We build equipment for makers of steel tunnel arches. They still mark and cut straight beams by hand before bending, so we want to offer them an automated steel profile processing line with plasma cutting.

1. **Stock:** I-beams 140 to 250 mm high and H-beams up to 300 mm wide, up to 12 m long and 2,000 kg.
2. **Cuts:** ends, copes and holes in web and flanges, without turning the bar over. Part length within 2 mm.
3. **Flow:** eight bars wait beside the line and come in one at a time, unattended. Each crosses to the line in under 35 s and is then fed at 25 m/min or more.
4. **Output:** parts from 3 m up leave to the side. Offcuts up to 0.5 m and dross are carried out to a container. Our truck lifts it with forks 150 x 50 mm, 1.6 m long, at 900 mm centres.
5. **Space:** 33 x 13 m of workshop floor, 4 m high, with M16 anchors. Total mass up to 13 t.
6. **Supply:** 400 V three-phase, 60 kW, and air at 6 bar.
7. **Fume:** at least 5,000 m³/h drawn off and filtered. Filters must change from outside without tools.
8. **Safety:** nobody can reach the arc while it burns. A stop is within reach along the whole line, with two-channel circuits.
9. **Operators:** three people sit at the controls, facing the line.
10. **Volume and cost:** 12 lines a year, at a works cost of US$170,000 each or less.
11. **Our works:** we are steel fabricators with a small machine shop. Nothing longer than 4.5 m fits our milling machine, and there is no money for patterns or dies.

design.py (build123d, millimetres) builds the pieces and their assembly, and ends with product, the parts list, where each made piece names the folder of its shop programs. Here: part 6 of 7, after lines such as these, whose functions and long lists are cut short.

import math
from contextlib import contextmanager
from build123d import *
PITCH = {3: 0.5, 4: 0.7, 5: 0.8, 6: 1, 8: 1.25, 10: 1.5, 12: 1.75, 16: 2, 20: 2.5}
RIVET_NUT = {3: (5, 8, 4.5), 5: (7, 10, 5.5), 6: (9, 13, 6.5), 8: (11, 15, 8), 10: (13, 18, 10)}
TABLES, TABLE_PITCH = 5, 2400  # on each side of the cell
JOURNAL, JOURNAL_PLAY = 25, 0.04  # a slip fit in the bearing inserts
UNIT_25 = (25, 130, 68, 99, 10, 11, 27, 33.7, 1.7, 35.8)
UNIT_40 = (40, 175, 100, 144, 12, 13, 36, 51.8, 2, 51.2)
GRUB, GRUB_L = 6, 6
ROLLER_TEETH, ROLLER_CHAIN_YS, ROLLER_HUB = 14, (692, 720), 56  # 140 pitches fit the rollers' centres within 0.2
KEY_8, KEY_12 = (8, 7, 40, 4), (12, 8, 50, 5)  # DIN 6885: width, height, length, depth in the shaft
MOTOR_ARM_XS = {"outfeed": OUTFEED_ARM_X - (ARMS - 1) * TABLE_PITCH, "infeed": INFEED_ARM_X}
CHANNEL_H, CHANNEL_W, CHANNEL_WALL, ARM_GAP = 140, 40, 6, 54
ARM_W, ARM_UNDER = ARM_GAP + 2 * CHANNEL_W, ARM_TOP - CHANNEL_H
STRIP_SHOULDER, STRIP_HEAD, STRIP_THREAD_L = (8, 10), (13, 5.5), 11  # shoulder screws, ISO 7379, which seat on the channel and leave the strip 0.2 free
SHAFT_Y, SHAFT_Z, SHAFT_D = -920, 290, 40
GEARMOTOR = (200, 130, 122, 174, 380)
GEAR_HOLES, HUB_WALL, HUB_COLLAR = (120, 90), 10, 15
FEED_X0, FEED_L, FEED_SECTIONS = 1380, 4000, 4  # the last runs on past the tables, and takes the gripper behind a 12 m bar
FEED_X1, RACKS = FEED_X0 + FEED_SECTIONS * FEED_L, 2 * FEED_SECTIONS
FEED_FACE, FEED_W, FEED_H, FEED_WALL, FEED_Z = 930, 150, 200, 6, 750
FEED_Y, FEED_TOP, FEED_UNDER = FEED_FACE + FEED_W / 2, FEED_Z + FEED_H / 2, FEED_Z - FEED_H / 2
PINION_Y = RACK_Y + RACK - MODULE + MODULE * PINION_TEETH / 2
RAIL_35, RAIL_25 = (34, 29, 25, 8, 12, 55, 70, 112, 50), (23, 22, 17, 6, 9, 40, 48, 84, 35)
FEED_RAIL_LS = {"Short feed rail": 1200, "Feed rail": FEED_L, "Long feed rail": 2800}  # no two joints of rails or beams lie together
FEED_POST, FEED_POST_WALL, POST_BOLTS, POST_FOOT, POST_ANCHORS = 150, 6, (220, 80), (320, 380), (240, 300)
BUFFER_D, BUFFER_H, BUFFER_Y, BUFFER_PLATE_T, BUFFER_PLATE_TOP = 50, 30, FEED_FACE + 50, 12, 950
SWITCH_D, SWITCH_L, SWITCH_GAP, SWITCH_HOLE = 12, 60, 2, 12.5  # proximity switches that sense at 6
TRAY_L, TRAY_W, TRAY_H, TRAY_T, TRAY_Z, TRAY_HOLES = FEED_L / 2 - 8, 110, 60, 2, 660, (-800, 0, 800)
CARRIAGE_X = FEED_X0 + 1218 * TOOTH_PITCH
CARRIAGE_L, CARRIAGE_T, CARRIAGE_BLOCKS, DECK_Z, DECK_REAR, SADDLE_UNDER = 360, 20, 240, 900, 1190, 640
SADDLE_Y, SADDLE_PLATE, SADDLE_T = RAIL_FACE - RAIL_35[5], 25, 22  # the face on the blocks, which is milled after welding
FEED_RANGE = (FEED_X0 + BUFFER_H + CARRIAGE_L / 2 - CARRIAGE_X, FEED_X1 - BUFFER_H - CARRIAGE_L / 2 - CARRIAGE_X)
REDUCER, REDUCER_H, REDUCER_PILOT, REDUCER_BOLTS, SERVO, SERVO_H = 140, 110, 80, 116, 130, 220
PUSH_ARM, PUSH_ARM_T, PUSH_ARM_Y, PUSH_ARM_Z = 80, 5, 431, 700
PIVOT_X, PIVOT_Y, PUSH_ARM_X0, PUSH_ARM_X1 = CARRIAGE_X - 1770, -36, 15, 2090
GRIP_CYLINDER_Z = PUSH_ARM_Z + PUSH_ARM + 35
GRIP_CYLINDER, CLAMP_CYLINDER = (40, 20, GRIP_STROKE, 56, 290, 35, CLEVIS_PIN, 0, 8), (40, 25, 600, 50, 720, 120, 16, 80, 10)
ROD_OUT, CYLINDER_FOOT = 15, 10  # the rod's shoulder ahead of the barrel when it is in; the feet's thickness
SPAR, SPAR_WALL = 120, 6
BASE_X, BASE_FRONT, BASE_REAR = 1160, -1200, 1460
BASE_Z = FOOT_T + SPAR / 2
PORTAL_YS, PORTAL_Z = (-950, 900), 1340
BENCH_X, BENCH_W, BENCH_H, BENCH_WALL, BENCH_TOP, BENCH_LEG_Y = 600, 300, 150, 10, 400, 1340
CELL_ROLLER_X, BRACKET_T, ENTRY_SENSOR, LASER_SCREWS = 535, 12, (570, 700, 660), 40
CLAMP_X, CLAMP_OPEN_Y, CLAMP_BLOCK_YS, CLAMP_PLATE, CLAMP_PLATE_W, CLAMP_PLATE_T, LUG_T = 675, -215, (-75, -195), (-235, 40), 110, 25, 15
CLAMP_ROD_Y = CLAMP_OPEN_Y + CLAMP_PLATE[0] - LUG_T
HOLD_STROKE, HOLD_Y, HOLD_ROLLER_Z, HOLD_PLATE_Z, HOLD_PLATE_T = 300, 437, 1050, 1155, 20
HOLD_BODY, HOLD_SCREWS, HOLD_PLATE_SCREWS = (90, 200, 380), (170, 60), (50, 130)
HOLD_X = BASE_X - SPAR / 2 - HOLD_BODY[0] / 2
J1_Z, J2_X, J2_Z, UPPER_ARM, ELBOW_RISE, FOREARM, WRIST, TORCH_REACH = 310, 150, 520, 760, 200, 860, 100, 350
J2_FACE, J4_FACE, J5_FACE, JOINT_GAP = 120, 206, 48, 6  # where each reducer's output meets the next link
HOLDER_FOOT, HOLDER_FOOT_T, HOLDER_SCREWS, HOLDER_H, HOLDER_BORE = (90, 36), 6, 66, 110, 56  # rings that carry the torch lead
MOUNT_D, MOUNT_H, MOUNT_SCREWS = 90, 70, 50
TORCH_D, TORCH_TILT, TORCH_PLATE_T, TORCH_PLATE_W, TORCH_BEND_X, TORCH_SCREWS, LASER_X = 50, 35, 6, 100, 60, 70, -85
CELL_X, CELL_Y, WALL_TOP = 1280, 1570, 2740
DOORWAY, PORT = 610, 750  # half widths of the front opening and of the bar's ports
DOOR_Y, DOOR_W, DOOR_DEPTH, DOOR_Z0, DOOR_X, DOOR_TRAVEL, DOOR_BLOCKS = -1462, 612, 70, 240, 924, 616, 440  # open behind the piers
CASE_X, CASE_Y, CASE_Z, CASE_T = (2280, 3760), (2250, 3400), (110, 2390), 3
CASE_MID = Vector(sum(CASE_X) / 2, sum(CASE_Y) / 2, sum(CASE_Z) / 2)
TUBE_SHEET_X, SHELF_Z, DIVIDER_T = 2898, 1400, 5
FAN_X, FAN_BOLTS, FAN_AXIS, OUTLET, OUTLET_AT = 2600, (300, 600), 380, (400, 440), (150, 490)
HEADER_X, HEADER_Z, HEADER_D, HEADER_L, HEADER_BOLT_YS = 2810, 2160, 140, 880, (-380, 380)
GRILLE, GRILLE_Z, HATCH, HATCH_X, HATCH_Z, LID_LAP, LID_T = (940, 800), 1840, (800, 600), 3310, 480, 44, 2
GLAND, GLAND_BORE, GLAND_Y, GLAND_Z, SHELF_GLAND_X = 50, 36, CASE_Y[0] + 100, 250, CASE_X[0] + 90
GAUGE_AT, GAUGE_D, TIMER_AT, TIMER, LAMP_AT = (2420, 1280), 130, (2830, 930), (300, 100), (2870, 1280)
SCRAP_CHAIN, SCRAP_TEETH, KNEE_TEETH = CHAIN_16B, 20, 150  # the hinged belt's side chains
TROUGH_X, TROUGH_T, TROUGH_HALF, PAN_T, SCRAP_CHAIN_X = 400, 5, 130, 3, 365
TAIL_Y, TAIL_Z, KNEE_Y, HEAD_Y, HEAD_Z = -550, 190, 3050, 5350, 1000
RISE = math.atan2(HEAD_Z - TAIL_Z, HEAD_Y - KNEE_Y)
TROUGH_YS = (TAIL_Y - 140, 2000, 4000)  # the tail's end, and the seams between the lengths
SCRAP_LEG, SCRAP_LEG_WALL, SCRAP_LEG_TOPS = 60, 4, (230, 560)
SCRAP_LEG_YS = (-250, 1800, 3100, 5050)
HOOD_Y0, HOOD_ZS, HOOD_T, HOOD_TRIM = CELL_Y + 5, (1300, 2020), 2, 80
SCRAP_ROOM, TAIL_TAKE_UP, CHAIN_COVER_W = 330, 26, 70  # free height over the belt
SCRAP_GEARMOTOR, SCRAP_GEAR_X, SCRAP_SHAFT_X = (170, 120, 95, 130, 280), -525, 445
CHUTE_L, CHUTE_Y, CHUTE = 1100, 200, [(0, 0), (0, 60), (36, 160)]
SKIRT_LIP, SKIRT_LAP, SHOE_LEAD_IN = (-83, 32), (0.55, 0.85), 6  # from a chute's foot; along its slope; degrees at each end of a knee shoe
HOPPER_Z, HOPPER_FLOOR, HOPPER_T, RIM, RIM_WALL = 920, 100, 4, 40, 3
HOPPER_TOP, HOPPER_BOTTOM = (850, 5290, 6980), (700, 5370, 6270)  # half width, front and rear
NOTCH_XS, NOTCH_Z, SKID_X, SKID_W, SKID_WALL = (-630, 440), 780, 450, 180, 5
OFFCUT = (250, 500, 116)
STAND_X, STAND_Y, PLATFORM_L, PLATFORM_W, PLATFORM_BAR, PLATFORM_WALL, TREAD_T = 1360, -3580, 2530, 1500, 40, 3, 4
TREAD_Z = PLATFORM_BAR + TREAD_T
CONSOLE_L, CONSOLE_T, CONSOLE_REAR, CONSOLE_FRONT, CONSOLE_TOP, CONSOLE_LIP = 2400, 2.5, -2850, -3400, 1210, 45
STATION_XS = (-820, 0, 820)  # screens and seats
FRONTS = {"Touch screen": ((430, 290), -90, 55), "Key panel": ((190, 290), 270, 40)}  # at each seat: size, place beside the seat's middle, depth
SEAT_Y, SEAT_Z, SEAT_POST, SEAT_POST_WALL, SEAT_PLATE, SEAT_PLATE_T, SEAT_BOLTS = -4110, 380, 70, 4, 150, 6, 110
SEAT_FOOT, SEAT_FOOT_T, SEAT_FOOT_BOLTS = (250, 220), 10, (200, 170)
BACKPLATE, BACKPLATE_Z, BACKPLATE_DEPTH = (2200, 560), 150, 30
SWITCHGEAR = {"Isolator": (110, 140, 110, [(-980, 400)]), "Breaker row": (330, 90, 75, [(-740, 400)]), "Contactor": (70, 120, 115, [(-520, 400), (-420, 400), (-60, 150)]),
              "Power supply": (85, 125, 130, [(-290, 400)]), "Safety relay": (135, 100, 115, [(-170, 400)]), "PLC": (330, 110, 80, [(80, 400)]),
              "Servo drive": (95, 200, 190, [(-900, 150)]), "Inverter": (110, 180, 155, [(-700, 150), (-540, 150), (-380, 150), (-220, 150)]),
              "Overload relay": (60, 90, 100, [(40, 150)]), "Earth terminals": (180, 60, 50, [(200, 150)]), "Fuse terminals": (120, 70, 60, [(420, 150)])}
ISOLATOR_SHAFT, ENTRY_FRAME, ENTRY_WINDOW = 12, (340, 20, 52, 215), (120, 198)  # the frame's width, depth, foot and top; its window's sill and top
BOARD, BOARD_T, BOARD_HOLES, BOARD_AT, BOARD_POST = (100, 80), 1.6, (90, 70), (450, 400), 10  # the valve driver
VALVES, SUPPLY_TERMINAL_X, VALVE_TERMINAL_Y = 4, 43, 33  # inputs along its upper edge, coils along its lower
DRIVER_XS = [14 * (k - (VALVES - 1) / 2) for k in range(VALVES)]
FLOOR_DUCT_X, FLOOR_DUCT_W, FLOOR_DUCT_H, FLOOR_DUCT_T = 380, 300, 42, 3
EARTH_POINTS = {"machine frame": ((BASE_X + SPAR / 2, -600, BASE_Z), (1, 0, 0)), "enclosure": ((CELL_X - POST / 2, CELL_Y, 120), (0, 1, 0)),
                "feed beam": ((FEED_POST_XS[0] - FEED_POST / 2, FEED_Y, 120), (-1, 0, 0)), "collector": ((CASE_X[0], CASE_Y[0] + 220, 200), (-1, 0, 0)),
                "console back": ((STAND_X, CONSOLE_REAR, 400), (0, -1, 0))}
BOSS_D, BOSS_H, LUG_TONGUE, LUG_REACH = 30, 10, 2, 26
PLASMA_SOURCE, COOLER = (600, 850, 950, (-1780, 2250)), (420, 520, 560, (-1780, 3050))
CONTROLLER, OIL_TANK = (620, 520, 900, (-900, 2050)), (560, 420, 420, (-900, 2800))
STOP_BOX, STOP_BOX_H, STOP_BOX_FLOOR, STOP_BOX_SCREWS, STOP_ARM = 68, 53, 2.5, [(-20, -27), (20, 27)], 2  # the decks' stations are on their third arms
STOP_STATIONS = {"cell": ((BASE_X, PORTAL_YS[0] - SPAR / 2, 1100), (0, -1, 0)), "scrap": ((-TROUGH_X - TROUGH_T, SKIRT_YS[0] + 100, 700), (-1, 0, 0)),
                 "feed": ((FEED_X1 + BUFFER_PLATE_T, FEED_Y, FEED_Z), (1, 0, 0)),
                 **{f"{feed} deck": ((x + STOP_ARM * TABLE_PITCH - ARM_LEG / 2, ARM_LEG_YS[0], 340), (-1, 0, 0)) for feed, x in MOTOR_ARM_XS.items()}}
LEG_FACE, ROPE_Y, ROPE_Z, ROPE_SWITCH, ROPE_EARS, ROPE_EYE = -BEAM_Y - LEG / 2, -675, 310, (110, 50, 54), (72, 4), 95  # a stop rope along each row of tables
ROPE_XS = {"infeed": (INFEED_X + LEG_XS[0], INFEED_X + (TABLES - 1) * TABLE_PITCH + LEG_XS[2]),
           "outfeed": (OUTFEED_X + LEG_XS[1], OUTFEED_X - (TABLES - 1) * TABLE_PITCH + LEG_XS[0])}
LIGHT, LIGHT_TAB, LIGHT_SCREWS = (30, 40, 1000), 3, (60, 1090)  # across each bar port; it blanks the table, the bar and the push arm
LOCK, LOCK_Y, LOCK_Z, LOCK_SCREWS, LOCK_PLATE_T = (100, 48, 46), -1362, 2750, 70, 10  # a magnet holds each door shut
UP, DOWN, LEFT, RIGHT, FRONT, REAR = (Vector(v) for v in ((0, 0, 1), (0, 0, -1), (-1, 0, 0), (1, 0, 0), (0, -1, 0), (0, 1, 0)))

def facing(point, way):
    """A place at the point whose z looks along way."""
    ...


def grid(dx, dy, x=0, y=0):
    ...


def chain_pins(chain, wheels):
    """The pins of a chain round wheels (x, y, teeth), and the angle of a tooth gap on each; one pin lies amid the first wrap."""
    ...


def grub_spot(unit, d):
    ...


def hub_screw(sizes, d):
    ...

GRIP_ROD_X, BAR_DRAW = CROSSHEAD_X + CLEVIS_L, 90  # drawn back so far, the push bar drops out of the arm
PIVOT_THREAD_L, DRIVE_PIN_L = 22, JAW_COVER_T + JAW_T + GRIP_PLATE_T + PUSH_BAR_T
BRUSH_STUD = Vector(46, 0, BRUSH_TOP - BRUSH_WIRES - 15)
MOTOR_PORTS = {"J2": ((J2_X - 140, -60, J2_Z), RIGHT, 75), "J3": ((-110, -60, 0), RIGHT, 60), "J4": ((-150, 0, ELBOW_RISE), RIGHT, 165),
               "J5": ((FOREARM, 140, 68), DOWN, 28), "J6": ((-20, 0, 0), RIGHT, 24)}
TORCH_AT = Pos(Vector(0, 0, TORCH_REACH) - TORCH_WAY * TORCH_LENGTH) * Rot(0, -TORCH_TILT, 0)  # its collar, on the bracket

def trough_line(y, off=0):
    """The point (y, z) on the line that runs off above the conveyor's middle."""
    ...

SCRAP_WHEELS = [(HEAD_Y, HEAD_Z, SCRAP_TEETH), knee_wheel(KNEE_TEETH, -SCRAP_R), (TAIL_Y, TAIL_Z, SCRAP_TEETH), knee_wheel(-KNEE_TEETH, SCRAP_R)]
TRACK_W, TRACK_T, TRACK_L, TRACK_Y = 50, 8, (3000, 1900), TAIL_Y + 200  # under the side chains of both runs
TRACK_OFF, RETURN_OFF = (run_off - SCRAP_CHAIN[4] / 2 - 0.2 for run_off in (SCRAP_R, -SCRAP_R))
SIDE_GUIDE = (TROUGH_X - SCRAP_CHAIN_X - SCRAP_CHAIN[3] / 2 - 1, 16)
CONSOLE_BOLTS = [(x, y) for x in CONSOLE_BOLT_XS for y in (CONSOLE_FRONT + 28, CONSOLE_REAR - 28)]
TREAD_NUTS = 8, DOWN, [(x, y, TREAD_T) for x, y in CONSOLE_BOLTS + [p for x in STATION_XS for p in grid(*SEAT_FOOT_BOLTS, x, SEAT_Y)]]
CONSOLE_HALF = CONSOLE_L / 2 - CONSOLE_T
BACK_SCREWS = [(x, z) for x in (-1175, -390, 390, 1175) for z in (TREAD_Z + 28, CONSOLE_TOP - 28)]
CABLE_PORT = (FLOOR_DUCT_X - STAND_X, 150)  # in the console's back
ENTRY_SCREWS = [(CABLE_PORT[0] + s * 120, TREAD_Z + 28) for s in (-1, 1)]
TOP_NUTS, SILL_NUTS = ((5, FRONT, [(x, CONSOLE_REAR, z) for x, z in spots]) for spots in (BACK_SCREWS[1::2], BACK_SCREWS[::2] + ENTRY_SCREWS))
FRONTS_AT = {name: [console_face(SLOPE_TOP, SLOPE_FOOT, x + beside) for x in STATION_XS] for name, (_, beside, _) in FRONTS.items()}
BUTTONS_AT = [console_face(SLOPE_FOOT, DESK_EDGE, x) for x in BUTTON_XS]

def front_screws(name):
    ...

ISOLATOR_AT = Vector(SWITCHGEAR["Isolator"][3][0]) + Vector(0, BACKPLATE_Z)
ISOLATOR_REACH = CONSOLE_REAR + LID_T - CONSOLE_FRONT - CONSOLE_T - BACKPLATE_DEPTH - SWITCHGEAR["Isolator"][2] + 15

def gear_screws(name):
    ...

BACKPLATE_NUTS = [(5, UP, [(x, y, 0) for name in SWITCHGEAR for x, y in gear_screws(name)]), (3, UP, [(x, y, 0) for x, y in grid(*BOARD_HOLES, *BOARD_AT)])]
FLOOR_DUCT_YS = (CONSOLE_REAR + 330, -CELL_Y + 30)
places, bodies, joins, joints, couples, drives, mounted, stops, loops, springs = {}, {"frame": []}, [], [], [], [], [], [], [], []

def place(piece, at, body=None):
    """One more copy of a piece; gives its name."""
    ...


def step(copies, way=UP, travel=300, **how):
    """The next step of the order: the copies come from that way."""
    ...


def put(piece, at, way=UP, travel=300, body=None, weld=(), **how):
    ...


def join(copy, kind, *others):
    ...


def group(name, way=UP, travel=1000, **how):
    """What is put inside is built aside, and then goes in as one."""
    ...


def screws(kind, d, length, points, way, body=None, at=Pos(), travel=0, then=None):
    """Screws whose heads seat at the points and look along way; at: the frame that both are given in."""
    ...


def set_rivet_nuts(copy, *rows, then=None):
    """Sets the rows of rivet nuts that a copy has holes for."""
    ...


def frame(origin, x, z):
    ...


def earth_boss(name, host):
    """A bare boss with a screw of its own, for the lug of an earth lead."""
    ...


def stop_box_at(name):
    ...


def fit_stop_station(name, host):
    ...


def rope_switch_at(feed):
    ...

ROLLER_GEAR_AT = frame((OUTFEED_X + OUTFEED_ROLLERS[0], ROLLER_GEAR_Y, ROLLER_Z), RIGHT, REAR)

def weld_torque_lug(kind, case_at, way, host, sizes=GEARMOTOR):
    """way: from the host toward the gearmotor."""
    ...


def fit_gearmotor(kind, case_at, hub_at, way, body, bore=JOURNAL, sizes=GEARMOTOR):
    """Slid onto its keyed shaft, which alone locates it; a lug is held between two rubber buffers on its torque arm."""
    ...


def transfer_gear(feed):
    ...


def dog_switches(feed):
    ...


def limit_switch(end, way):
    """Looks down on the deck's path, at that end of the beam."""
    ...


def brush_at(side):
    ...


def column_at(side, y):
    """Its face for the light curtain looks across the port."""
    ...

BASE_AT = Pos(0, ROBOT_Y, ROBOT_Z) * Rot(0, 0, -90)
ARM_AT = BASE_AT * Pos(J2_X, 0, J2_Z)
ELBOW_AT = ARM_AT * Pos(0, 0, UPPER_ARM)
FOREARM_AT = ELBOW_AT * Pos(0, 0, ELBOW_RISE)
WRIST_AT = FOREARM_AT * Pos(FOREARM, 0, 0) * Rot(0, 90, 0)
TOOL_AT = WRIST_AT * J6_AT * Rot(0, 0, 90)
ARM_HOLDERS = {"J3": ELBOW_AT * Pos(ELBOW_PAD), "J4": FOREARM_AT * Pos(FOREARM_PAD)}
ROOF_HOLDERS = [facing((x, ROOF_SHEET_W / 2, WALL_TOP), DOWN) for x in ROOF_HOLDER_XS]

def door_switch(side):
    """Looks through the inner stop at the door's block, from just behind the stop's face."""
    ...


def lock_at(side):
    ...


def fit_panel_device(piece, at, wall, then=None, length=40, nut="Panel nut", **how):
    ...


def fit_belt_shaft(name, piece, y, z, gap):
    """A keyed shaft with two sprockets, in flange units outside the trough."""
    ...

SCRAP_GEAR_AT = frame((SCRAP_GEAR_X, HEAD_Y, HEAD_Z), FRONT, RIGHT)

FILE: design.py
def fit_scrap_conveyor():
    xs = {-1: -TROUGH_X - TROUGH_T, 1: TROUGH_X}
    track_x, shoe = TROUGH_X - TRACK_W / 2, SCRAP_WHEELS[3]
    rising = Vector(0, *trough_line(KNEE_Y + 220, TRACK_OFF))
    sides = {}
    for s in (-1, 1):
        way = RIGHT if s > 0 else UP
        tail = put("Trough tail side", Pos(xs[s], 0), way, weld=sides.get("pans", ())[:1])
        knee_side = put("Trough knee side", Pos(xs[s], 0), way, weld=[tail, *sides.get("pans", ())[1:]])
        head = put("Trough head side", Pos(xs[s], 0), way, weld=[knee_side])
        sides[s] = (tail, knee_side, head)
        if s < 0:
            sides["pans"] = [put("Tail pan", Pos(), RIGHT, weld=[tail]), put("Knee pan", Pos(), RIGHT, weld=[knee_side, head])]
        for piece, x, off in (("Level track", track_x, RETURN_OFF), ("Level track", track_x, TRACK_OFF), ("Side guide", TROUGH_X - SIDE_GUIDE[0] / 2, TRACK_OFF)):
            put(piece, Pos(s * x, TRACK_Y, TAIL_Z + off), LEFT * s, 100, weld=[tail, knee_side])
        put("Return track", Pos(s * track_x, 0), LEFT * s, 100, weld=[knee_side, head])
        put("Rising track", Pos(rising + RIGHT * s * track_x) * Rot(math.degrees(RISE), 0, 0), LEFT * s, 100, weld=[knee_side, head])
        put("Knee shoe", Pos(s * (TROUGH_X - TRACK_W / 4), *shoe[:2]) * Rot(-SHOE_LEAD_IN, 0, 0), LEFT * s, 100, weld=[knee_side])
        chute = Pos(s * (TROUGH_X + TROUGH_T), CHUTE_Y, TAIL_Z + TROUGH_HALF - 40) * Rot(0, 0, -90 * s) * Pos(0, PAN_T)
        put("Chain skirt", chute, weld=[put("Slag chute", chute, RIGHT * s, 100, weld=[tail])])
        for y, on in zip(SCRAP_LEG_YS, (tail, tail, knee_side, head)):
            at = Pos(s * (TROUGH_X + TROUGH_T + SCRAP_LEG / 2), y)
            leg = put("Trough head leg" if on is head else "Trough leg", at, RIGHT * s, 100, weld=[on])
            mounted.append(put("Table foot", at * Rot(0, 0, -90), DOWN, 50, weld=[leg]))
    weld_torque_lug("Scrap", SCRAP_GEAR_AT, LEFT, sides[-1][2], SCRAP_GEARMOTOR)
    fit_stop_station("scrap", sides[-1][2])
    for s in (-1, 1):
        put("Chain cover", Pos(s * (TROUGH_X + TROUGH_T - CHAIN_COVER_W / 2), 0), weld=[sides[s][2]])
    walls = [put("Hood side", Pos(s * (TROUGH_X + TROUGH_T) - HOOD_T * (s > 0), 0), weld=sides[s][:2]) for s in (-1, 1)]
    put("Hood roof", Pos(), weld=walls)
    put("Hood end", Pos(0, TROUGH_YS[2]), weld=walls)
    for s, wall in zip((-1, 1), walls):
        put("Hood trim", Pos(s * (TROUGH_X + TROUGH_T) - PAN_T * (s < 0), 0), RIGHT * s, weld=[wall])

    gaps = chain_pins(SCRAP_CHAIN, SCRAP_WHEELS)[1]
    _, _, tail = fit_belt_shaft("scrap tail", "Tail shaft", TAIL_Y, TAIL_Z, gaps[2])
    axis, shaft, head = fit_belt_shaft("scrap conveyor", "Head shaft", HEAD_Y, HEAD_Z, gaps[0])
    chains = [place("Scrap chain", frame((s * SCRAP_CHAIN_X, 0, 0), REAR, RIGHT)) for s in (-1, 1)]
    step([*chains, place("Apron chain", frame((0, 0, 0), REAR, RIGHT))], in_place="threaded")
    couples.extend({"follows": "scrap tail", "drive": "scrap conveyor", "between": wheels, "belt": chain} for *wheels, chain in zip(tail, head, chains))
    join(put("Gear key", axis * Pos(JOURNAL / 2 - KEY_8[3], 0, SCRAP_GEAR_X), axis.x_axis.direction, 20, "scrap conveyor"), "press", shaft)
    unit = fit_gearmotor("Scrap", SCRAP_GEAR_AT, axis * Pos(0, 0, SCRAP_GEAR_X), LEFT, "scrap conveyor", sizes=SCRAP_GEARMOTOR)
    drives.append({"joint": "scrap conveyor", "by": unit, "rated": 200, "peak": 350, "speed": 40})


def fit_hopper():
    half, front, rear = HOPPER_TOP
    z = HOPPER_Z + RIM / 2
    with group("hopper", REAR, 500):
        floor = put("Hopper floor", Pos())
        ends = [put("Hopper front", Pos(), FRONT, weld=[floor]), put("Hopper rear", Pos(), REAR, weld=[floor])]
        rims = []
        for s, piece in ((-1, "Hopper left side"), (1, "Hopper right side")):
            side = put(piece, Pos(), RIGHT * s, weld=[floor, *ends])
            rims.append(put("Hopper side rim", frame((s * half, front - RIM / 2, z), LEFT, REAR), weld=[side]))
            put("Hopper front rim" if s > 0 else "Hopper short rim", frame((NOTCH_XS[s > 0], front, z), REAR * s, RIGHT * s), weld=[rims[-1], ends[0]])
            mounted.append(put("Hopper skid", Pos(s * SKID_X, 0), DOWN, weld=[floor]))
        put("Hopper rear rim", frame((RIM / 2 - half, rear, z), REAR, RIGHT), weld=[*rims, ends[1]])
    for x, skew in ((-350, 10), (260, -12)):  # the scrap lies crosswise in two piles
        under = floor
        for k in range(4):
            offcut = put("Offcut", Pos(x, rear - 980 + 45 * k, HOPPER_FLOOR + k * OFFCUT[2]) * Rot(0, 0, 90 * (k + 1) + skew * k), UP, 1200)
            join(offcut, "rests", under)
            under = offcut


BACKPLATE_AT = frame((STAND_X, CONSOLE_FRONT + CONSOLE_T + BACKPLATE_DEPTH, BACKPLATE_Z), RIGHT, FRONT)


def fit_console():
    at, plate = Pos(STAND_X, 0), BACKPLATE_AT
    with group("platform"):
        z, y0 = PLATFORM_BAR / 2, STAND_Y - PLATFORM_W / 2
        long_bar = lambda y, **how: put("Platform long bar", frame((STAND_X - PLATFORM_L / 2, y, z), REAR, RIGHT), **how)
        front = long_bar(y0 + z)
        bars = [put("Platform cross bar", frame((STAND_X + x, y0 + PLATFORM_BAR, z), LEFT, REAR), weld=[front]) for x in (z - PLATFORM_L / 2, *STATION_XS, PLATFORM_L / 2 - z)]
        rear = long_bar(y0 + PLATFORM_W - z, weld=bars)
        set_rivet_nuts(put("Tread plate", at * Pos(0, 0, PLATFORM_BAR), weld=[front, rear, *bars]), TREAD_NUTS)
    mounted.extend([front, rear])
    with group("console"):
        left = put("Console side", at * Pos(-CONSOLE_L / 2, 0))
        top = put("Console top", at, RIGHT, weld=[left])
        sheets = [top, put("Console front", at, RIGHT, weld=[left, top]), put("Console sill", at, RIGHT, weld=[left])]
        backplate = put("Backplate", plate, REAR, 100, weld=sheets[1:2])
        put("Console side", at * Pos(CONSOLE_HALF, 0), RIGHT, weld=sheets)
        for sheet, rows in ((top, [TOP_NUTS]), (sheets[2], [SILL_NUTS]), (backplate, BACKPLATE_NUTS)):
            set_rivet_nuts(sheet, *rows)
    screws("Cap screw", 8, 20, [(x, y, TREAD_Z + CONSOLE_T) for x, y in CONSOLE_BOLTS], UP, at=at, then=UP * 70)
    for name, (_, _, _, spots) in SWITCHGEAR.items():
        step([place(name, plate * facing((x, y, 0), DOWN)) for x, y in spots], REAR, 100)
        screws("Cap screw", 5, 16, [(x, y, -4) for x, y in gear_screws(name)], DOWN, at=plate)
    posts = grid(*BOARD_HOLES, *BOARD_AT)
    step([place("Board spacer", plate * facing((x, y, 0), DOWN)) for x, y in posts], REAR, 50)
    put("Valve board", plate * facing((*BOARD_AT, -BOARD_POST), DOWN) * Rot(0, 0, 180), REAR, 50)
    screws("Cap screw", 3, 20, [(x, y, -BOARD_POST - BOARD_T) for x, y in posts], DOWN, at=plate)
    for name, faces in FRONTS_AT.items():
        for face in faces:
            put(name, at * face, face.z_axis.direction, 100)
            screws("Cap screw", 5, 10, [(x, y, -CONSOLE_T) for x, y in front_screws(name)], DOWN, at=at * face)
    for piece, face in zip(("Mode switch", "Start button", "Emergency stop"), BUTTONS_AT):
        fit_panel_device(piece, at * face, CONSOLE_T)
    put("Cable entry frame", at * Pos(0, CONSOLE_REAR), REAR, 50)
    screws("Cap screw", 5, 30, [(x, CONSOLE_REAR + ENTRY_FRAME[1], z) for x, z in ENTRY_SCREWS], REAR, at=at)
    with group("console back", REAR, ISOLATOR_REACH + 20):
        earth_boss("console back", put("Console back", at * Pos(0, CONSOLE_REAR)))
        fit_panel_device("Isolator handle", at * facing((ISOLATOR_AT.X, CONSOLE_REAR + LID_T, ISOLATOR_AT.Y), REAR), LID_T, length=ISOLATOR_REACH)
    screws("Cap screw", 5, 16, [(x, CONSOLE_REAR + LID_T, z) for x, z in BACK_SCREWS], REAR, at=at)
    for k, x in enumerate(STATION_XS):
        spot = at * Pos(x, SEAT_Y)
        with group(f"seat {k + 1}"):
            foot = put("Seat foot", spot * Pos(0, 0, TREAD_Z))
            post = put("Seat post", spot, weld=[foot])
            put("Seat plate", spot * Pos(0, 0, SEAT_Z - SEAT_PLATE_T), weld=[post])
            put("Seat", spot * Pos(0, 0, SEAT_Z))
            screws("Cap screw", 8, 20, [(u, v, SEAT_Z - SEAT_PLATE_T) for u, v in grid(SEAT_BOLTS, SEAT_BOLTS)], DOWN, at=spot)
        screws("Cap screw", 8, 25, [(u, v, TREAD_Z + SEAT_FOOT_T) for u, v in grid(*SEAT_FOOT_BOLTS)], UP, at=spot)

def fit_services():
    with group("console stand", UP, 1500):
        fit_console()
    mounted.append(put("Floor duct", Pos(FLOOR_DUCT_X, 0), FRONT, 100))
    for piece, size in (("Plasma source", PLASMA_SOURCE), ("Torch cooler", COOLER), ("Robot controller", CONTROLLER), ("Hydraulic pack", OIL_TANK)):
        mounted.append(put(piece, Pos(*size[3])))


# ================================================================ cables and hoses
LANE, LANES, FLOOR_RUN = 22, 12, 11  # side by side in the floor duct; the height of a run on the floor
EARTH = "#9cc23c rubber"
CORRIDOR, UNDER_TABLES = (CELL_X + 30, BASE_FRONT - 90), -450  # where the runs turn inside the cell's front and follow its sides


def lay(d, *route, finish="black rubber"):
    """A cable along straight runs with round corners; a name in the route gives the body of the points after it."""
    body, corners, through = "frame", [], []
    for item in route:
        if isinstance(item, str):
            body = item
        else:
            corners.append((body, Vector(item)))
    for k, ((first, a), (second, b)) in enumerate(zip(corners, corners[1:])):
        way, cut = (b - a).normalized(), min(5 * d, 0.48 * (b - a).length)
        through += [[first, list(a + way * cut * (k > 0)), list(way)], [second, list(b - way * cut * (k < len(corners) - 2)), list(way)]]
    return {"d": d, "finish": finish, "through": through}


def on(at, *points):
    return [(at * Pos(*p)).position for p in points]


def terminal(name, copy=0, row=-1, column=0, out=-3120):
    """From a terminal of a unit on the backplate, straight out to the wiring space."""
    w, h, depth, spots = SWITCHGEAR[name]
    x, y = spots[copy]
    start = on(BACKPLATE_AT, (x + 15 * (column - (w // 15 - 1) / 2), y + row * (h / 2 - 9), -0.7 * depth))[0]
    return [start, Vector(start.X, out, start.Z)]


def board_terminal(x, y, out=-3200):
    start = on(BACKPLATE_AT, (BOARD_AT[0] - x, BOARD_AT[1] + y, -BOARD_POST - BOARD_T - 12))[0]
    return [start, Vector(start.X, out, start.Z)]


def trunk(lane):
    """Out of the console, through the floor duct and round to a side of the cell; gives the points and the last one's x and z."""
    x, side = FLOOR_DUCT_X + (lane - (LANES - 1) / 2) * LANE, 1 if lane >= 8 else -1
    rank, z = (lane - 8, FLOOR_RUN) if side > 0 else (3 - lane % 4, FLOOR_RUN + LANE * (lane // 4))
    turn, wall = CORRIDOR[1] - rank * LANE, side * (CORRIDOR[0] + rank * LANE)
    port = [(x, CONSOLE_REAR - 150, CABLE_PORT[1]), (x, CONSOLE_REAR + 110, CABLE_PORT[1]), (x, CONSOLE_REAR + 260, FLOOR_RUN)]
    return [*port, (x, FLOOR_DUCT_YS[1], FLOOR_RUN), (x, turn, z), (wall, turn, z)], wall, z


def field_cable(d, start, lane, y, *rest):
    """From the console along a lane as far as y, and on through the rest."""
    points, x, z = trunk(lane)
    return lay(d, *start, *points, (x, y, z), *rest)


def motor_lead(at, sizes, side):
    """Into a side of a gearmotor's terminal box."""
    x, y = sizes[0] / 2 + 105, -sizes[3] / 2 - 18
    return on(at, (x, y, side * 140), (x, y, side * 45))


def from_floor(points):
    return [(points[0].X, points[0].Y, FLOOR_RUN), *points]


def unit_inlet(size, x, z=220):
    """Up from the floor into the front of a unit behind the cell."""
    (u, v), front = size[3], size[3][1] - size[1] / 2
    return from_floor([Vector(u + x, front - 130, z), Vector(u + x, front, z)])


def console_wiring():
    link = lambda d, a, b: lay(d, *a, *b[::-1])
    behind = lambda at, z, x=0: [*on(Pos(STAND_X, 0) * at, (x, 0, z), (x, 0, z - 12)), Vector(STAND_X + at.position.X + x, -3150, at.position.Z + z - 12)]
    wires = [link(32, terminal("Isolator", column=3, out=-3050), terminal("Breaker row", row=1, column=11, out=-3050)),
             link(16, terminal("Breaker row", column=4), terminal("Contactor", 0, 1)), link(16, terminal("Contactor", 0), terminal("Contactor", 1, 1, out=-3160)),
             link(8, terminal("Contactor", 1), terminal("Servo drive", row=1, out=-3090)),
             *(link(8, terminal("Contactor", 1, column=k), terminal("Inverter", k, 1, out=-3150)) for k in range(4)),
             link(6, terminal("Breaker row", column=15), terminal("Power supply", row=1, out=-3200)),
             link(10, terminal("Power supply"), terminal("Fuse terminals")),
             link(6, terminal("Fuse terminals", row=1), terminal("Safety relay", row=1)), link(8, terminal("Fuse terminals", row=1, column=2), terminal("PLC", row=1, out=-3200)),
             link(6, terminal("Fuse terminals", row=1, column=4), board_terminal(SUPPLY_TERMINAL_X, 0)),
             *(link(4, terminal("PLC", row=1, column=21 - k), board_terminal(x, VALVE_TERMINAL_Y)) for k, x in enumerate(DRIVER_XS)),
             *(link(5, terminal("Safety relay", column=k), terminal("Contactor", k, 1, 3, -3220)) for k in range(2)),
             link(14, terminal("Breaker row", column=7, out=-3090), terminal("Contactor", 2, 1, out=-3090)), link(14, terminal("Contactor", 2), terminal("Overload relay", row=1)),
             link(5, terminal("PLC", column=6), terminal("Overload relay", row=1, column=3)), link(5, terminal("Overload relay", column=3), terminal("Contactor", 2, 1, 3)),
             link(6, terminal("PLC"), terminal("Servo drive", row=1, column=5, out=-3070)),
             *(link(6, terminal("PLC", column=1 + k), terminal("Inverter", k, 1, 6, -3190)) for k in range(4))]
    wires += [link(8, terminal("PLC", row=1, column=first + k), behind(at, -FRONTS[name][2])) for name, first in zip(FRONTS, (4, 12)) for k, at in enumerate(FRONTS_AT[name])]
    wires += [link(4, terminal(unit, row=1, column=k), behind(at, -40)) for unit, k, at in zip(("PLC", "PLC", "Safety relay"), (9, 10, 2), BUTTONS_AT)]
    x, z, feed = FLOOR_DUCT_X - FLOOR_DUCT_W / 2 + 24, CABLE_PORT[1] + 26, terminal("Isolator", row=1, column=3)
    return wires + [lay(32, *feed, (x, feed[1].Y, feed[1].Z), (x, -3020, z), (x, CONSOLE_REAR + 120, z), (x - 150, CONSOLE_REAR + 240, 16), (x - 700, CONSOLE_REAR + 240, 16)),
                    lay(10, (x, -3020, z + 60), *terminal("Earth terminals", row=1, out=-3020)[::-1], finish=EARTH)]


def earth_leads():
    """16 mm2 from the earth terminals to each structure's lug; motors and units have an earth core in their cables."""
    lug = lambda name: on(facing(*EARTH_POINTS[name]), (LUG_REACH + 50, 0, 110), (LUG_REACH + 50, 0, BOSS_H + 4), (LUG_REACH - 10, 0, BOSS_H + 4))
    leads = [lay(7, *terminal("Earth terminals", out=-2950), *lug("console back"), finish=EARTH)]
    for k, name in enumerate(("machine frame", "enclosure", "feed beam", "collector")):
        leads.append(field_cable(7, terminal("Earth terminals", column=2 + k), 8, lug(name)[0].Y, *from_floor(lug(name))) | {"finish": EARTH})
    return leads


def motor_cables():
    infeed, outfeed, roller = (motor_lead(at, GEARMOTOR, 1) for at in (transfer_gear("infeed"), transfer_gear("outfeed"), ROLLER_GEAR_AT))
    scrap = motor_lead(SCRAP_GEAR_AT, SCRAP_GEARMOTOR, -1)
    return [field_cable(14, terminal("Inverter", 0), 11, UNDER_TABLES, (infeed[0].X - 100, UNDER_TABLES, FLOOR_RUN), *from_floor(infeed)),
            field_cable(14, terminal("Inverter", 1), 0, UNDER_TABLES, (outfeed[0].X, UNDER_TABLES, FLOOR_RUN), *from_floor(outfeed)),
            field_cable(14, terminal("Inverter", 2), 1, roller[0].Y, *from_floor(roller)),
            field_cable(12, terminal("Inverter", 3), 2, scrap[0].Y - 1500, (scrap[0].X, scrap[0].Y - 1200, FLOOR_RUN), *from_floor(scrap))]


def collector_cables():
    """In through the side's gland and up through the shelf's: the fan's cable, the pulse air, the valves' lead and the gauge's tube."""
    x, y, motor, inner = SHELF_GLAND_X, GLAND_Y - 8, SHELF_Z + FAN_AXIS, CASE_X[1] - 100
    rising = lambda v: [(CASE_X[0] - 260, v, FLOOR_RUN), (CASE_X[0] - 180, v, GLAND_Z), (x, v, GLAND_Z)]
    behind = lambda spot, depth=0: [(CASE_X[1] - depth, *spot), (inner, *spot), (inner, y, spot[1])]
    header = lambda z: [(HEADER_X, GLAND_Y - 60, z), (HEADER_X, CASE_MID.Y - HEADER_L / 2, z)]
    return [field_cable(18, terminal("Overload relay"), 8, y, *rising(y), (x, y, motor), (FAN_X, y, motor), (FAN_X, CASE_MID.Y - 380, motor)),
            *(lay(6, *behind(spot, depth), (x, y, spot[1])) for spot, depth in ((TIMER_AT, 0), (LAMP_AT, 40))),
            lay(6, *behind((TIMER_AT[0] + 6, TIMER_AT[1] + 6)), (x + 12, y + 11, TIMER_AT[1] + 6), (x + 12, y + 11, HEADER_Z + 30), *header(HEADER_Z + 30)),
            lay(6, *behind(GAUGE_AT), (x - 12, y + 11, GAUGE_AT[1]), (x - 12, y + 11, SHELF_Z + 90), finish="clear"),
            lay(10, (CASE_X[0] - 260, y + 500, FLOOR_RUN), *rising(y + 19), (x, y + 19, HEADER_Z), *header(HEADER_Z), finish="blue rubber")]


def feed_cables():
    """Along the tray to its middle, and through the drag chain to the carriage."""
    y, z, mid, x = FEED_FACE + FEED_W + 24, TRAY_Z + 22, (FEED_X0 + FEED_X1) / 2, CARRIAGE_X
    up = lambda lane, v: [(trunk(lane)[1], v, z + 30), (mid, v, z)]
    chain_y, under, top = y + 46, DECK_Z - 20, DECK_Z + CARRIAGE_T
    bight = x + 200 + FEED_RANGE[1] / 2  # the chain's bend travels half as far as the carriage
    plug = (x, PINION_Y + SERVO / 2 + 25, top + REDUCER_H + 0.6 * SERVO_H)
    pump = PIVOT_X + GRIP_ROD_X + ROD_OUT + GRIP_CYLINDER[4], PUSH_ARM_Y, GRIP_CYLINDER_Z
    switch = lambda end, way: lay(5, *on(limit_switch(end, way), (0, 0, -SWITCH_L), (0, 0, -SWITCH_L - 35)), (end - way.X * 30, FEED_Y, top + SWITCH_L + 35),
                                  (end - way.X * 30, y - 14, z + 10), (mid, y - 14, z + 10))
    return [field_cable(18, terminal("Servo drive", out=-3090), 9, y, *up(9, y)), field_cable(14, terminal("PLC", column=8), 10, y + 20, *up(10, y + 20)),
            switch(FEED_X0, RIGHT), switch(FEED_X1, LEFT),
            {"d": 38, "finish": "black plastic", "through": [["frame", [mid, chain_y, z], [1, 0, 0]], ["feed", [bight, chain_y, z], [1, 0, 0]],
                                                             ["feed", [bight + 130, chain_y, (z + under) / 2], [0, 0, 1]], ["feed", [bight, chain_y, under], [-1, 0, 0]],
                                                             ["feed", [x + 90, chain_y, under], [-1, 0, 0]]]},
            lay(14, "feed", (x + 90, chain_y, under), (x, DECK_REAR + 90, under), (x, DECK_REAR + 90, plug[2]), plug),
            lay(8, "feed", (x + 90, chain_y, under), (x + 90, DECK_REAR + 40, under), (x + 90, DECK_REAR + 40, top + 30), (x + 90, SADDLE_Y - 80, top + 30),
                (pump[0] + 190, PUSH_ARM_Y + 220, top + 110), "push arm", (pump[0] + 190, *pump[1:]), pump)]


def robot_cables():
    def port(name, at, out):
        mouth, way, depth = MOTOR_PORTS[name]
        return on(at, Vector(mouth) - way * out, Vector(mouth) + way * depth)

    rear, box = CELL_Y - 100, on(BASE_AT, (-300, 0, 100), (-200, 0, 100), (-65, 0, 100))
    inside = lambda x, z: [(x, CELL_Y + 80, z), (x, rear, z)]
    harness = [lay(26, *unit_inlet(CONTROLLER, 120)[::-1][:2], *inside(-780, 14), (-780, rear, box[0].Z), (0, rear, box[0].Z), *box[1:]),
               lay(22, *on(BASE_AT, (-165, -50, 150), (-165, -50, 280)), "J1", *on(BASE_AT, (-210, -120, 400), (-90, -190, 560)),
                   "J2", *on(ARM_AT, (-190, -120, 250), (-190, -120, 600)), "J3", *on(ELBOW_AT, (-210, -100, 0), (-250, -60, ELBOW_RISE))),
               lay(10, "J1", *on(BASE_AT, (-120, -170, J2_Z)), *port("J2", BASE_AT, 90)),
               lay(10, "J3", *on(ELBOW_AT, (-210, -100, 0)), *port("J3", ELBOW_AT, 50)), lay(10, "J3", *on(ELBOW_AT, (-250, -60, ELBOW_RISE)), *port("J4", ELBOW_AT, 50)),
               lay(10, "J3", *on(ELBOW_AT, (-250, -60, ELBOW_RISE), (-150, 40, ELBOW_RISE + 115), (J4_FACE, 60, ELBOW_RISE + 115)),
                   "J4", *on(FOREARM_AT, (500, 70, 90), (FOREARM - 80, 140, 134)), *port("J5", FOREARM_AT, 66)),
               lay(6, "J4", *on(FOREARM_AT, (FOREARM - 80, 140, 134), (FOREARM - 40, 30, 134)), "J5", *port("J6", WRIST_AT, 60))]
    ring_way = lambda at, reach, off: on(at, *((x, off, HOLDER_H) for x in reach))
    # The leads slide in their holders. They have 1.5 m from roof to elbow and 1.1 m from forearm to torch, where a cut needs 1.15 and 0.7 m at most.
    dress = lambda x, off: [(x, CELL_Y + 100, 18), (x, rear - 90, 18), (x, rear - 90, 1900), *ring_way(ROOF_HOLDERS[0], [-250], off), *ring_way(ROOF_HOLDERS[1], [250], off),
                            "J3", *on(ARM_HOLDERS["J3"], (-340, off - 280, HOLDER_H - 60)), *ring_way(ARM_HOLDERS["J3"], (-340, 130), off),
                            "J4", *ring_way(ARM_HOLDERS["J4"], (-140, 200), off), *on(FOREARM_AT, (FOREARM + 40, off, 340)), "J6"]
    tool = on(TOOL_AT * TORCH_AT, (0, 0, -420), (0, 0, -70))
    beside = lambda off: [tool[0] + TOOL_AT.y_axis.direction * off, *on(TOOL_AT, (150, 2 * off, 0))]
    return harness + [lay(36, *unit_inlet(PLASMA_SOURCE, 150, 300)[::-1][:2], (-1630, CELL_Y + 100, 18), *dress(-1000, 0), *tool),
                      lay(6, *unit_inlet(CONTROLLER, -60)[::-1][:2], *dress(-960, 23), *beside(40),
                          *on(TOOL_AT, (0, 100, MOUNT_H - 20), (LASER_X, 100, MOUNT_H + 50), (LASER_X, 35, MOUNT_H + 50))),
                      lay(5, *unit_inlet(CONTROLLER, -20)[::-1][:2], *dress(-930, -23), *beside(-40), *on(TOOL_AT, (0, -100, 22), (0, -MOUNT_D / 2, 22))),
                      field_cable(8, terminal("PLC", column=18), 7, CELL_Y + 90, *unit_inlet(CONTROLLER, -140)),
                      field_cable(8, terminal("Safety relay", column=2), 7, CELL_Y + 90, *unit_inlet(CONTROLLER, -100)),
                      lay(10, *unit_inlet(CONTROLLER, -180)[::-1], *unit_inlet(PLASMA_SOURCE, 240))]


def service_cables():
    """Supplies of the units behind the cell, the work leads, the coolant hoses, and the cell's entry sensor."""
    feeds = [field_cable(d, terminal("Breaker row", column=column, out=-3070), lane, spots[0][1], *spots)
             for d, column, lane, spots in ((22, 1, 4, unit_inlet(PLASMA_SOURCE, -100)), (16, 10, 7, unit_inlet(CONTROLLER, -220)), (14, 13, 6, unit_inlet(OIL_TANK, -220)))]
    manifold = Vector(*OIL_TANK[3], OIL_TANK[2]) + Vector(20, -120, 120)
    sheath = board_terminal(0, -VALVE_TERMINAL_Y)[1]  # where the coils' pairs go into one cable
    feeds += [lay(4, *board_terminal(x, -VALVE_TERMINAL_Y, sheath.Y - 60), sheath) for x in DRIVER_XS]
    for d, start, lane, end in ((12, [sheath, sheath + REAR * 80], 3, manifold), (10, terminal("PLC", column=16), 5, manifold + REAR * 30)):
        feeds.append(field_cable(d, start, lane, end.Y - 300, (end.X - 350, end.Y, FLOOR_RUN), end + LEFT * 350, end + RIGHT * 8))
    source, cooler = PLASMA_SOURCE[3][1] + PLASMA_SOURCE[1] / 2, COOLER[3][1] - COOLER[1] / 2
    feeds += [lay(d, (COOLER[3][0] + x, source, 440), (COOLER[3][0] + x, cooler, 440), finish=finish) for d, x, finish in ((14, -60, "blue rubber"), (14, 0, "red rubber"), (8, 60, "black rubber"))]
    gas = unit_inlet(PLASMA_SOURCE, -220)
    feeds.append(lay(14, gas[0] + LEFT * 300, *gas, finish="blue rubber"))  # cutting air from the works, 6 bar
    for s in (-1, 1):  # a work lead of 50 mm2 to each brush
        stud, x, y = on(brush_at(s), BRUSH_STUD + RIGHT * 70, BRUSH_STUD), -1050 + 10 * s, PORTAL_YS[1] + 180 + 20 * s
        feeds.append(lay(16, *unit_inlet(PLASMA_SOURCE, 50 + 20 * s, 300)[::-1], (x, CELL_Y + 60, FLOOR_RUN), (x, y + 160, FLOOR_RUN),
                         (stud[0].X, y, FLOOR_RUN), *from_floor(stud)))
    sensor = Vector(ENTRY_SENSOR) + Vector(25, -45, 0)
    return feeds + [field_cable(6, terminal("PLC", column=12), 8, 820, (sensor.X + 220, 820, FLOOR_RUN), (sensor.X + 220, 820, sensor.Z), sensor + RIGHT * 220, sensor)]


def arm_cable(start, x, end):
    """From the console under the tables to the arm at x, along inside its left channel, and out to the points at its end."""
    side, y, z, outside = x > 0, end[0].Y, ARM_UNDER + 26, x - ARM_W / 2 - 50
    inside = [(x - ARM_GAP / 2 - 23, v, z) for v in (UNDER_TABLES, y + math.copysign(80, UNDER_TABLES - y))]
    return field_cable(5, start, 11 if side else 0, UNDER_TABLES, *from_floor([Vector(outside, UNDER_TABLES, z)]), *inside, (outside, y, z), *end)


def safety_cables():
    """Each stop, guard and light curtain has its own two-channel input; the dogs' switches go to the PLC."""
    relay = lambda k: terminal("Safety relay", row=1 if k < 6 else -1, column=3 + k % 6, out=-3140)
    gap = lambda p: from_floor([Vector(math.copysign(BASE_X + SPAR / 2 + 7, p.X), p.Y, BASE_Z + SPAR), Vector(p.X, p.Y, BASE_Z + SPAR), p])  # down beside the base
    entry = lambda name, way: stop_box_at(name).position + Vector(STOP_STATIONS[name][1]) * STOP_BOX_H / 2 + way * STOP_BOX / 2
    cell, scrap, feed = (entry(name, DOWN) for name in ("cell", "scrap", "feed"))
    behind = FEED_Y + POST_FOOT[1] / 2 + 30
    cables = [field_cable(5, relay(0), 8, cell.Y, *gap(cell)), field_cable(5, relay(1), 2, scrap.Y - 900, *from_floor([scrap + DOWN * 60, scrap])),
              field_cable(5, relay(2), 9, behind, (feed.X, behind, FLOOR_RUN), *from_floor([feed]))]
    for k, (name, x) in enumerate(MOTOR_ARM_XS.items()):
        s, y, z, lane = 2 * k - 1, DOOR_Y + DOOR_DEPTH + 50, WALL_TOP - 70, trunk(5)[0][:4]
        cables.append(arm_cable(relay(3 + k), x + STOP_ARM * TABLE_PITCH, [entry(f"{name} deck", UP) + UP * 35, entry(f"{name} deck", UP)]))
        cables += [arm_cable(terminal("PLC", column=9 + 4 * k + n), x, on(at, (0, 0, -SWITCH_L - 30), (0, 0, -SWITCH_L))) for n, at in enumerate(dog_switches(name))]
        plug, eye = (on(rope_switch_at(name), *((u, 0, ROPE_SWITCH[2] / 2) for u in us)) for us in ((-ROPE_SWITCH[0] / 2 - 40, -ROPE_SWITCH[0] / 2), [ROPE_EYE]))
        cables += [field_cable(6, relay(5 + k), 11 * k, ROPE_Y, *from_floor(plug)), lay(4, *eye, (ROPE_XS[name][1], ROPE_Y, ROPE_Z), finish="red plastic")]
        for foot in (on(column_at(s, v), (0, SPAR / 2 + LIGHT[1] / 2, (sum(LIGHT_SCREWS) - LIGHT[2]) / 2))[0] for v in PORTAL_YS):
            cables.append(field_cable(6, relay(7 + k), 11 * k, foot.Y, *gap(foot)))
        switch, lock = on(door_switch(s), (0, 0, -SWITCH_L - 8), (0, 0, -SWITCH_L)), on(lock_at(s), *((-s * (LOCK[0] / 2 + u), 0, -LOCK[2] / 2) for u in (30, 0)))
        for n, end in enumerate((switch, lock)):
            v, rise = y + s * (4 + 8 * n), DOORWAY + 500
            cables.append(lay(5, *relay(9 + k), *lane, (lane[0][0], y, FLOOR_RUN), (rise, v, FLOOR_RUN + 20), (rise, v, z), (end[0].X, v, z), (end[0].X, end[0].Y, z), *end))
    return cables


def hoses():
    """A pair from each of the pack's four valves to the ends of its cylinder, in fire sleeves of glass braid and silicone; the lead of its position sensor lies along one of them."""
    (x0, y0), runs = OIL_TANK[3], []
    for k in range(2 * VALVES):
        side, top, end = (-1, 1)[k // 4], k % 4 in (0, 1), k % 2
        x, lane, cross = x0 + 38 + 56 * (k // 2) + 26 * end, x0 + 14 * k, 1150 + 14 * k
        start = [(x, y0 - 170, OIL_TANK[2] + 45), (x, y0 - 300, OIL_TANK[2] + 45), (lane, y0 - 380, FLOOR_RUN), (lane, cross, FLOOR_RUN)]
        across = side * (BENCH_X + BENCH_W / 2 + 60 + 14 * (k % 4))
        if top:
            y, z = HOLD_Y + HOLD_BODY[1] / 2, HOLD_PLATE_Z + 70 + HOLD_STROKE * end
            rest = [(across, y + 190, FLOOR_RUN), (across, y + 190, z), (side * HOLD_X, y + 190, z), (side * HOLD_X, y, z)]
        else:
            y, z = CLAMP_ROD_Y - ROD_OUT - 20 - end * (CLAMP_CYLINDER[4] - 130), BENCH_TOP + CLAMP_CYLINDER[5]
            rest = [(across, y, FLOOR_RUN), (across, y, z), (side * (CLAMP_X + CLAMP_CYLINDER[3] / 2), y, z)]
        route = [Vector(p) for p in (*start, (across, cross - 100, FLOOR_RUN), *rest)]
        runs.append(lay(12, *route, finish="#b5482a rubber"))
        if not end:
            runs.append(lay(5, route[0] + UP * 9, *(p + Vector(0, -9, 9) for p in route[1:-1]), route[-1] + UP * 9, finish="grey rubber"))
    return runs


# ================================================================ what each piece is
S235, S355, C45, DC01 = "mild steel S235", "structural steel S355", "steel C45", "steel DC01"
GREY, TEAL, DEEP_TEAL, WHITE, BLACK, COPPER, STEEL = "#5a5b5d paint", "#3cb4b0 paint", "#36737a paint", "#f1f3f3 paint", "#4a4648 paint", "#e2b8a0 paint", "bright steel"
MADE = [
    (S235, GREY, "Infeed front beam, Infeed rear beam, Outfeed front beam, Outfeed rear beam, Table end beam, Table cross beam, Table leg, Table side tie, "
                 "Table cross tie, Table foot, Guide plate, Lug hanger, Roller torque lug, Torque arm, Chain guard, Motor chain guard, Guard floor, Gap plate, Guard end, "
                 "Switch plate, Rope anchor, Take-up block, Jack lug, Left arm channel, Switch arm channel, Right arm channel, Chain guide, Dog stop, End block, Dog keeper, "
                 "Return strip, Arm end plate, Arm stop plate, Housing plate, Arm leg, Arm foot, Transfer torque lug, Feed post, Feed post foot, "
                 "Feed post cap, Feed post gusset, Buffer plate, Limit bracket, Trough leg, Trough head leg, Curtain angle, Curtain bar, Platform long bar, Platform cross bar"),
    (S235, "#6c6c6e paint", "Roller tube, Driven roller tube"),
    (S355, "#6c6c6e paint", "Roller stub, Roller hub"),
    (S355, GREY, "Guide post, Skid ramp, Dog shoe, Dog cheek, Dog pawl, Push bar, Crosshead"),
    (S355, TEAL, "Datum post, Clamp post, Clamp slide, Hold-down post"),
    (C45, "blackened steel", "Guide roller, Idler sleeve"),
    (C45, STEEL, "Roller spindle, Drive spindle, Arm shaft, Motor shaft, Tail shaft, Head shaft, Clamp roller"),
    (S235, STEEL, "Bearing spacer"),
    (S355, "#9a9a9e paint", "Line shaft"),
    ("PA6", "#4c4c4e plastic", "Wear strip, Chain rider"),
    ("spring steel", "zinc steel", "Pawl spring"),
    (S355, WHITE, "Feed beam"),
    (S235, WHITE, "Rail pad, Rack pad, Beam sole"),
    (S355, COPPER, "Carriage saddle, Carriage deck, Outrigger, Outrigger web, Arm tongue, Bar guide"),
    ("wear steel 450 HB", COPPER, "Gripper plate, Jaw cover"),
    (S235, COPPER, "Push arm"),
    ("alloy steel 42CrMo4", "steel", "Fixed jaw, Swing jaw"),
    (S235, TEAL, "Base front spar, Base side spar, Portal column, Portal beam, Portal tie, Bench stub, Bench leg, Left bench, Right bench, Frame pad, "
                 "Roller bracket, Sensor bracket, Datum pad, Pedestal stool, Pedestal spar, Pedestal column, Pedestal plate, Brush bracket, "
                 "Cable cover, Spark hood, Clamp lug, Hold-down plate, Hold-down lug, Front post, "
                 "Duct flange, Trough tail side, Trough knee side, Trough head side, Tail pan, Knee pan, Level track, Side guide, Rising track, Return track, Knee shoe, "
                 "Scrap torque lug, Chain cover, Hood trim, Hopper floor, Hopper front, Hopper rear, Hopper left side, Hopper right side, Hopper skid, "
                 "Hopper side rim, Hopper front rim, Hopper short rim, Hopper rear rim"),
    (DC01, TEAL, "Left roof trim, Right roof trim, Inlet foot, Door leaf"),
    (DC01, WHITE, "Wall panel, Inlet wall panel, Pier panel, Lintel panel, Port panel, Rear panel, Air inlet, Roof sheet, Roof middle sheet, Riser duct, Roof duct, "
                  "Side duct, Drop duct, Cartridge cover, Hood side, Hood roof, Hood end, Console top, Console front, Console sill, Console side, "
                  "Console back, Backplate, Cable tray"),
    (S235, WHITE, "Corner post, Roof side bar, Roof front bar, Roof rear bar, Roof joist, Rear joist, Door header, Door stop, Lock plate, Slag chute, Chain skirt, Floor duct"),
    (DC01, BLACK, "Kick panel, Pier kick panel, Sill panel"),
    (S235, "#2a2a2c paint", "Post foot, Door track, Seat foot, Seat post, Seat plate"),
    (S235, "#8a878b paint", "Tread plate"),
    (S235, DEEP_TEAL, "Collector lid, Collector front, Collector rear, Collector inlet side, Collector service side, Collector leg, Fan shelf, Tube sheet, Yoke fin, "
                      "Collector long rib, Collector short rib, Grille frame, Hatch frame, Fan grille, Dust hatch, Inlet box half, Inlet box end"),
    ("rubber CR", "#48504c rubber", "Entry curtain, Exit curtain"),
    ("aluminium 5052-H32", "aluminium", "Torch bracket"),
    ("FR4", "green", "Valve board"),
]


def thread(d, start, end, male=False, pitch=None):
    return {"male": male, "d": d, "pitch": pitch or PITCH[d], "from": list(start), "to": list(end)}


def tapped(d, points, z0, z1):
    return [thread(d, (x, y, z0), (x, y, z1)) for x, y in points]


def bought(name, material, finish, kg=None, threads=None, **more):
    return {"bought": name, "material": material, "finish": finish, **({"grams": round(1000 * kg)} if kg else {}), **({"threads": threads} if threads else {}), **more}


def flange_unit(kind, unit):
    name = f"two-bolt flange bearing unit, shaft {unit[0]}, M{unit[4]} bolts {unit[3]} apart, sealed"
    grub = [thread(GRUB, grub_spot(unit, unit[7]), grub_spot(unit, unit[0]))]
    return {f"{kind} bearing housing": bought(name, "cast iron", GREY), f"{kind} bearing insert": bought(name, "bearing steel 100Cr6", STEEL, None, grub)}


def gearmotor(kind, name, sizes, bore, kg):
    holes = [thread(10, (x, sizes[2], z), (x, sizes[2] - 22, z)) for x, z in grid(*GEAR_HOLES)]
    grub = [thread(8, hub_screw(sizes, bore + 2 * HUB_WALL), hub_screw(sizes, bore))]
    return {f"{kind} gearmotor": bought(name, "cast iron", GREY, kg, holes), f"{kind} gearmotor hub": bought(name, C45, STEEL, None, grub)}


ROBOT = "six-axis robot, 20 kg, 1.8 m reach, with AC servo motors, brakes, absolute encoders, cycloidal reducers and strain wave reducers"
FEED_DRIVE = "AC servo motor 2 kW 3000 rpm with absolute encoder, 12 N m brake, 20:1 planetary reducer and module 3 pinion"
GUIDE_35, GUIDE_25 = (f"profile rail and carriage {size}, standard, cut to length" for size in (35, 25))
GRIPPER = "electro-hydraulic cylinder 40/20 x 50, 230 V 370 W pump motor, 80 bar, with rod clevis, lock valve, pressure switch and position sensor"
SIDE_CYLINDER = "hydraulic cylinder 40/25 x 600, foot mounted, 60 bar, with lock valve and position sensor"
TOP_CYLINDER = "guided hydraulic cylinder 32/20 x 300, two guide rods, 60 bar, with lock valve and position sensor"
APRON = "hinged steel apron chain with side wings and cleats, between two roller chains 16B-1"
TORCH = "water-cooled plasma machine torch 200 A with electrode, nozzle and shield"
COUPLING = "two-piece rigid clamp coupling 40 x 80 x 120, steel, with eight sunk M8 screws, 1200 N m"
STOP_STATION = "latching stop button in its own 68 mm box, mushroom head, 2 NC, IP65"
GUARD_LOCK = "magnetic guard lock 24 V, 500 N, with coded armature"
ROLLER_BEARING = "deep groove ball bearing 6007-2RS, 35 x 62 x 14"
ROBOT_PAINT, DARK = "#f0c419 paint", "#2b2b2d paint"
PANEL_THREAD = [thread(22, (0, 0, 0), (0, 0, -14), True, 1.5)]
BOUGHT = {
    **{f"Rivet nut M{d}": bought(f"knurled blind rivet nut M{d}, small countersunk head, steel", "steel", "zinc steel", None, tapped(d, [(0, 0)], threaded - length, -length))
       for d, (_, length, threaded) in RIVET_NUT.items()},
    "Switch nut": {"bought": "ISO4035 M12x1"},
    "Large washer": bought("large or penny washer ISO7093 M12, 37 x 3", "steel", "zinc steel"),
    "Rider washer": bought("large or penny washer ISO7093 M10, 30 x 2.5", "steel", "zinc steel"),
    "Strip screw": bought("shoulder screw ISO 7379 8 x 10, M6", "steel", "blackened steel", None, [thread(6, (0, 0, 0), (0, 0, -STRIP_THREAD_L), True)]),
    "Plain washer": {"bought": "ISO7089 M16"},
    "Heavy washer": bought("heavy washer DIN 7349 for M20, 21 x 44 x 8", "steel", "zinc steel"),
    "Guide bush": bought("flanged plain bush 25 x 28 x 21.5, flange 35, plastic", "filled PA6 with solid lubricant", "dark grey plastic"),
    "Torque buffer": bought("rubber buffer for a gear motor's torque arm, 40 x 12.5 x 20", "rubber", "black rubber"),
    "Coupling base": bought(COUPLING, "steel", "zinc steel"),
    "Coupling cap": bought(COUPLING, "steel", "zinc steel"),
    "Roller key": bought("parallel key DIN6885 A 8 x 7 x 40", C45, STEEL),
    "Gear key": bought("parallel key DIN6885 A 8 x 7 x 90", C45, STEEL),
    "Shaft key": bought("parallel key DIN6885 A 12 x 8 x 50", C45, STEEL),
    "Transfer gear key": bought("parallel key DIN6885 A 12 x 8 x 100", C45, STEEL),
    "Pawl pin": bought("slotted spring pin ISO 8752 10 x 28, heavy duty", "spring steel", "blackened steel"),
    "Post pin": bought("slotted spring pin ISO 8752 10 x 24, heavy duty", "spring steel", "blackened steel"),
    "Roller pin": bought("slotted spring pin ISO 8752 10 x 60, heavy duty", "spring steel", "blackened steel"),
    "Drive pin": bought("hardened dowel pin 16 m6 x 100, steel, ISO 8734", "hardened steel, 60 HRC", "ground steel"),
    "Jaw spacer": bought("spacer sleeve 13 x 22 x 25", "steel", "zinc steel"),
    **flange_unit("Roller", UNIT_25),
    **flange_unit("Shaft", UNIT_40),
    "Ball bearing inner ring": bought(ROLLER_BEARING, "bearing steel 100Cr6", STEEL),
    "Ball bearing outer ring": bought(ROLLER_BEARING, "bearing steel 100Cr6", STEEL, 0.1),
    "Double sprocket": bought("double sprocket for two chains 12B-1, 14 teeth, bore 25, keyway 8", C45, "blackened steel", None, [thread(8, (0, -ROLLER_HUB / 2, 0), (0, -JOURNAL / 2, 0))]),
    "Drive sprocket": bought("sprocket 16B-1, 17 teeth, bore 40, keyway 12", C45, "blackened steel", None, [thread(8, (0, 38, 15), (0, SHAFT_D / 2, 15))]),
    "Idler sprocket": bought("idler sprocket 16B-1, 12 teeth, with bronze bush 26", C45, "blackened steel"),
    "Belt sprocket": bought("sprocket 16B-1, 20 teeth, bore 25, keyway 8", C45, "blackened steel", None, [thread(8, (0, -ROLLER_HUB / 2, 21), (0, -JOURNAL / 2, 21))]),
    "Roller chain": bought("roller chain 12B-1, simplex, 140 pitches", "steel", "blackened steel", 3.1),
    "Transfer chain": bought("roller chain 16B-1, simplex, 428 pitches", "steel", "blackened steel", 30),
    "Attachment link": bought("weld-on attachment link plate for chain 16B-1", "steel", "blackened steel"),
    "Scrap chain": bought(APRON, "steel", "blackened steel", 33),
    "Apron chain": bought(APRON, "steel", "steel", 150),
    **gearmotor("Transfer", "hollow-shaft gear motor 1.5 kW 400 V, 60:1, 410 N m, with 16 N m brake and encoder", GEARMOTOR, SHAFT_D, 42),
    **gearmotor("Roller", "hollow-shaft gear motor 1.5 kW 400 V, 13:1, 125 N m, with 16 N m brake and encoder", GEARMOTOR, JOURNAL, 36),
    **gearmotor("Scrap", "hollow-shaft gear motor 0.37 kW 400 V, 200:1, 200 N m, with encoder", SCRAP_GEARMOTOR, JOURNAL, 19),
    **{name: bought(GUIDE_35, "bearing steel", "blackened steel") for name in FEED_RAIL_LS},
    "Clamp rail": bought(GUIDE_35, "bearing steel", "ground steel"),
    "Rail block": bought(GUIDE_35, "bearing steel", "ground steel", 1.45, tapped(8, grid(RAIL_35[8], RAIL_35[8]), RAIL_35[5], RAIL_35[5] - 12)),
    "Door rail": bought(GUIDE_25, "bearing steel", "ground steel"),
    "Door block": bought(GUIDE_25, "bearing steel", "ground steel", 0.51, tapped(6, grid(RAIL_25[8], RAIL_25[8]), RAIL_25[5], RAIL_25[5] - 9)),
    "Rack": bought("hardened spur rack, module 3, 30 x 30, seven lengths of 212 teeth and two of 106", C45, "blackened steel"),
    "Feed servo": bought(FEED_DRIVE, "aluminium", "#c9cacc paint", 10),
    "Feed reducer": bought(FEED_DRIVE, "steel", DARK, 8),
    "Feed pinion": bought(FEED_DRIVE, "case-hardening steel 16MnCr5", STEEL),
    "Buffer": bought("rubber stop buffer 50 x 30 with stud M10", "rubber", "black rubber", 0.11, [thread(10, (0, 0, 0), (0, 0, -BUFFER_PLATE_T), True)]),
    "Proximity switch": bought("fail-safe inductive switch M12 x 1, 24 V, range 6 mm", "brass", "nickel", 0.03, [thread(SWITCH_D, (0, 0, 0), (0, 0, -SWITCH_L), True, 1)]),
    "Gripper cylinder": bought(GRIPPER, "aluminium", "black paint", 3),
    "Gripper cylinder rod": bought(GRIPPER, "steel", "chrome"),
    "Clamp cylinder": bought(SIDE_CYLINDER, "steel", DARK),
    "Clamp cylinder rod": bought(SIDE_CYLINDER, "steel", "chrome", None, [thread(16, (0, 0, 0), (36, 0, 0), True)]),
    "Hold-down cylinder": bought(TOP_CYLINDER, "aluminium", DARK),
    "Hold-down rod": bought(TOP_CYLINDER, "steel", "chrome", None, tapped(8, grid(*HOLD_PLATE_SCREWS), 0, 20)),
    "Jaw pivot": bought("shoulder screw ISO 7379 20 x 40, M16", "steel", "blackened steel", None, [thread(16, (0, 0, 0), (0, 0, -PIVOT_THREAD_L), True)]),
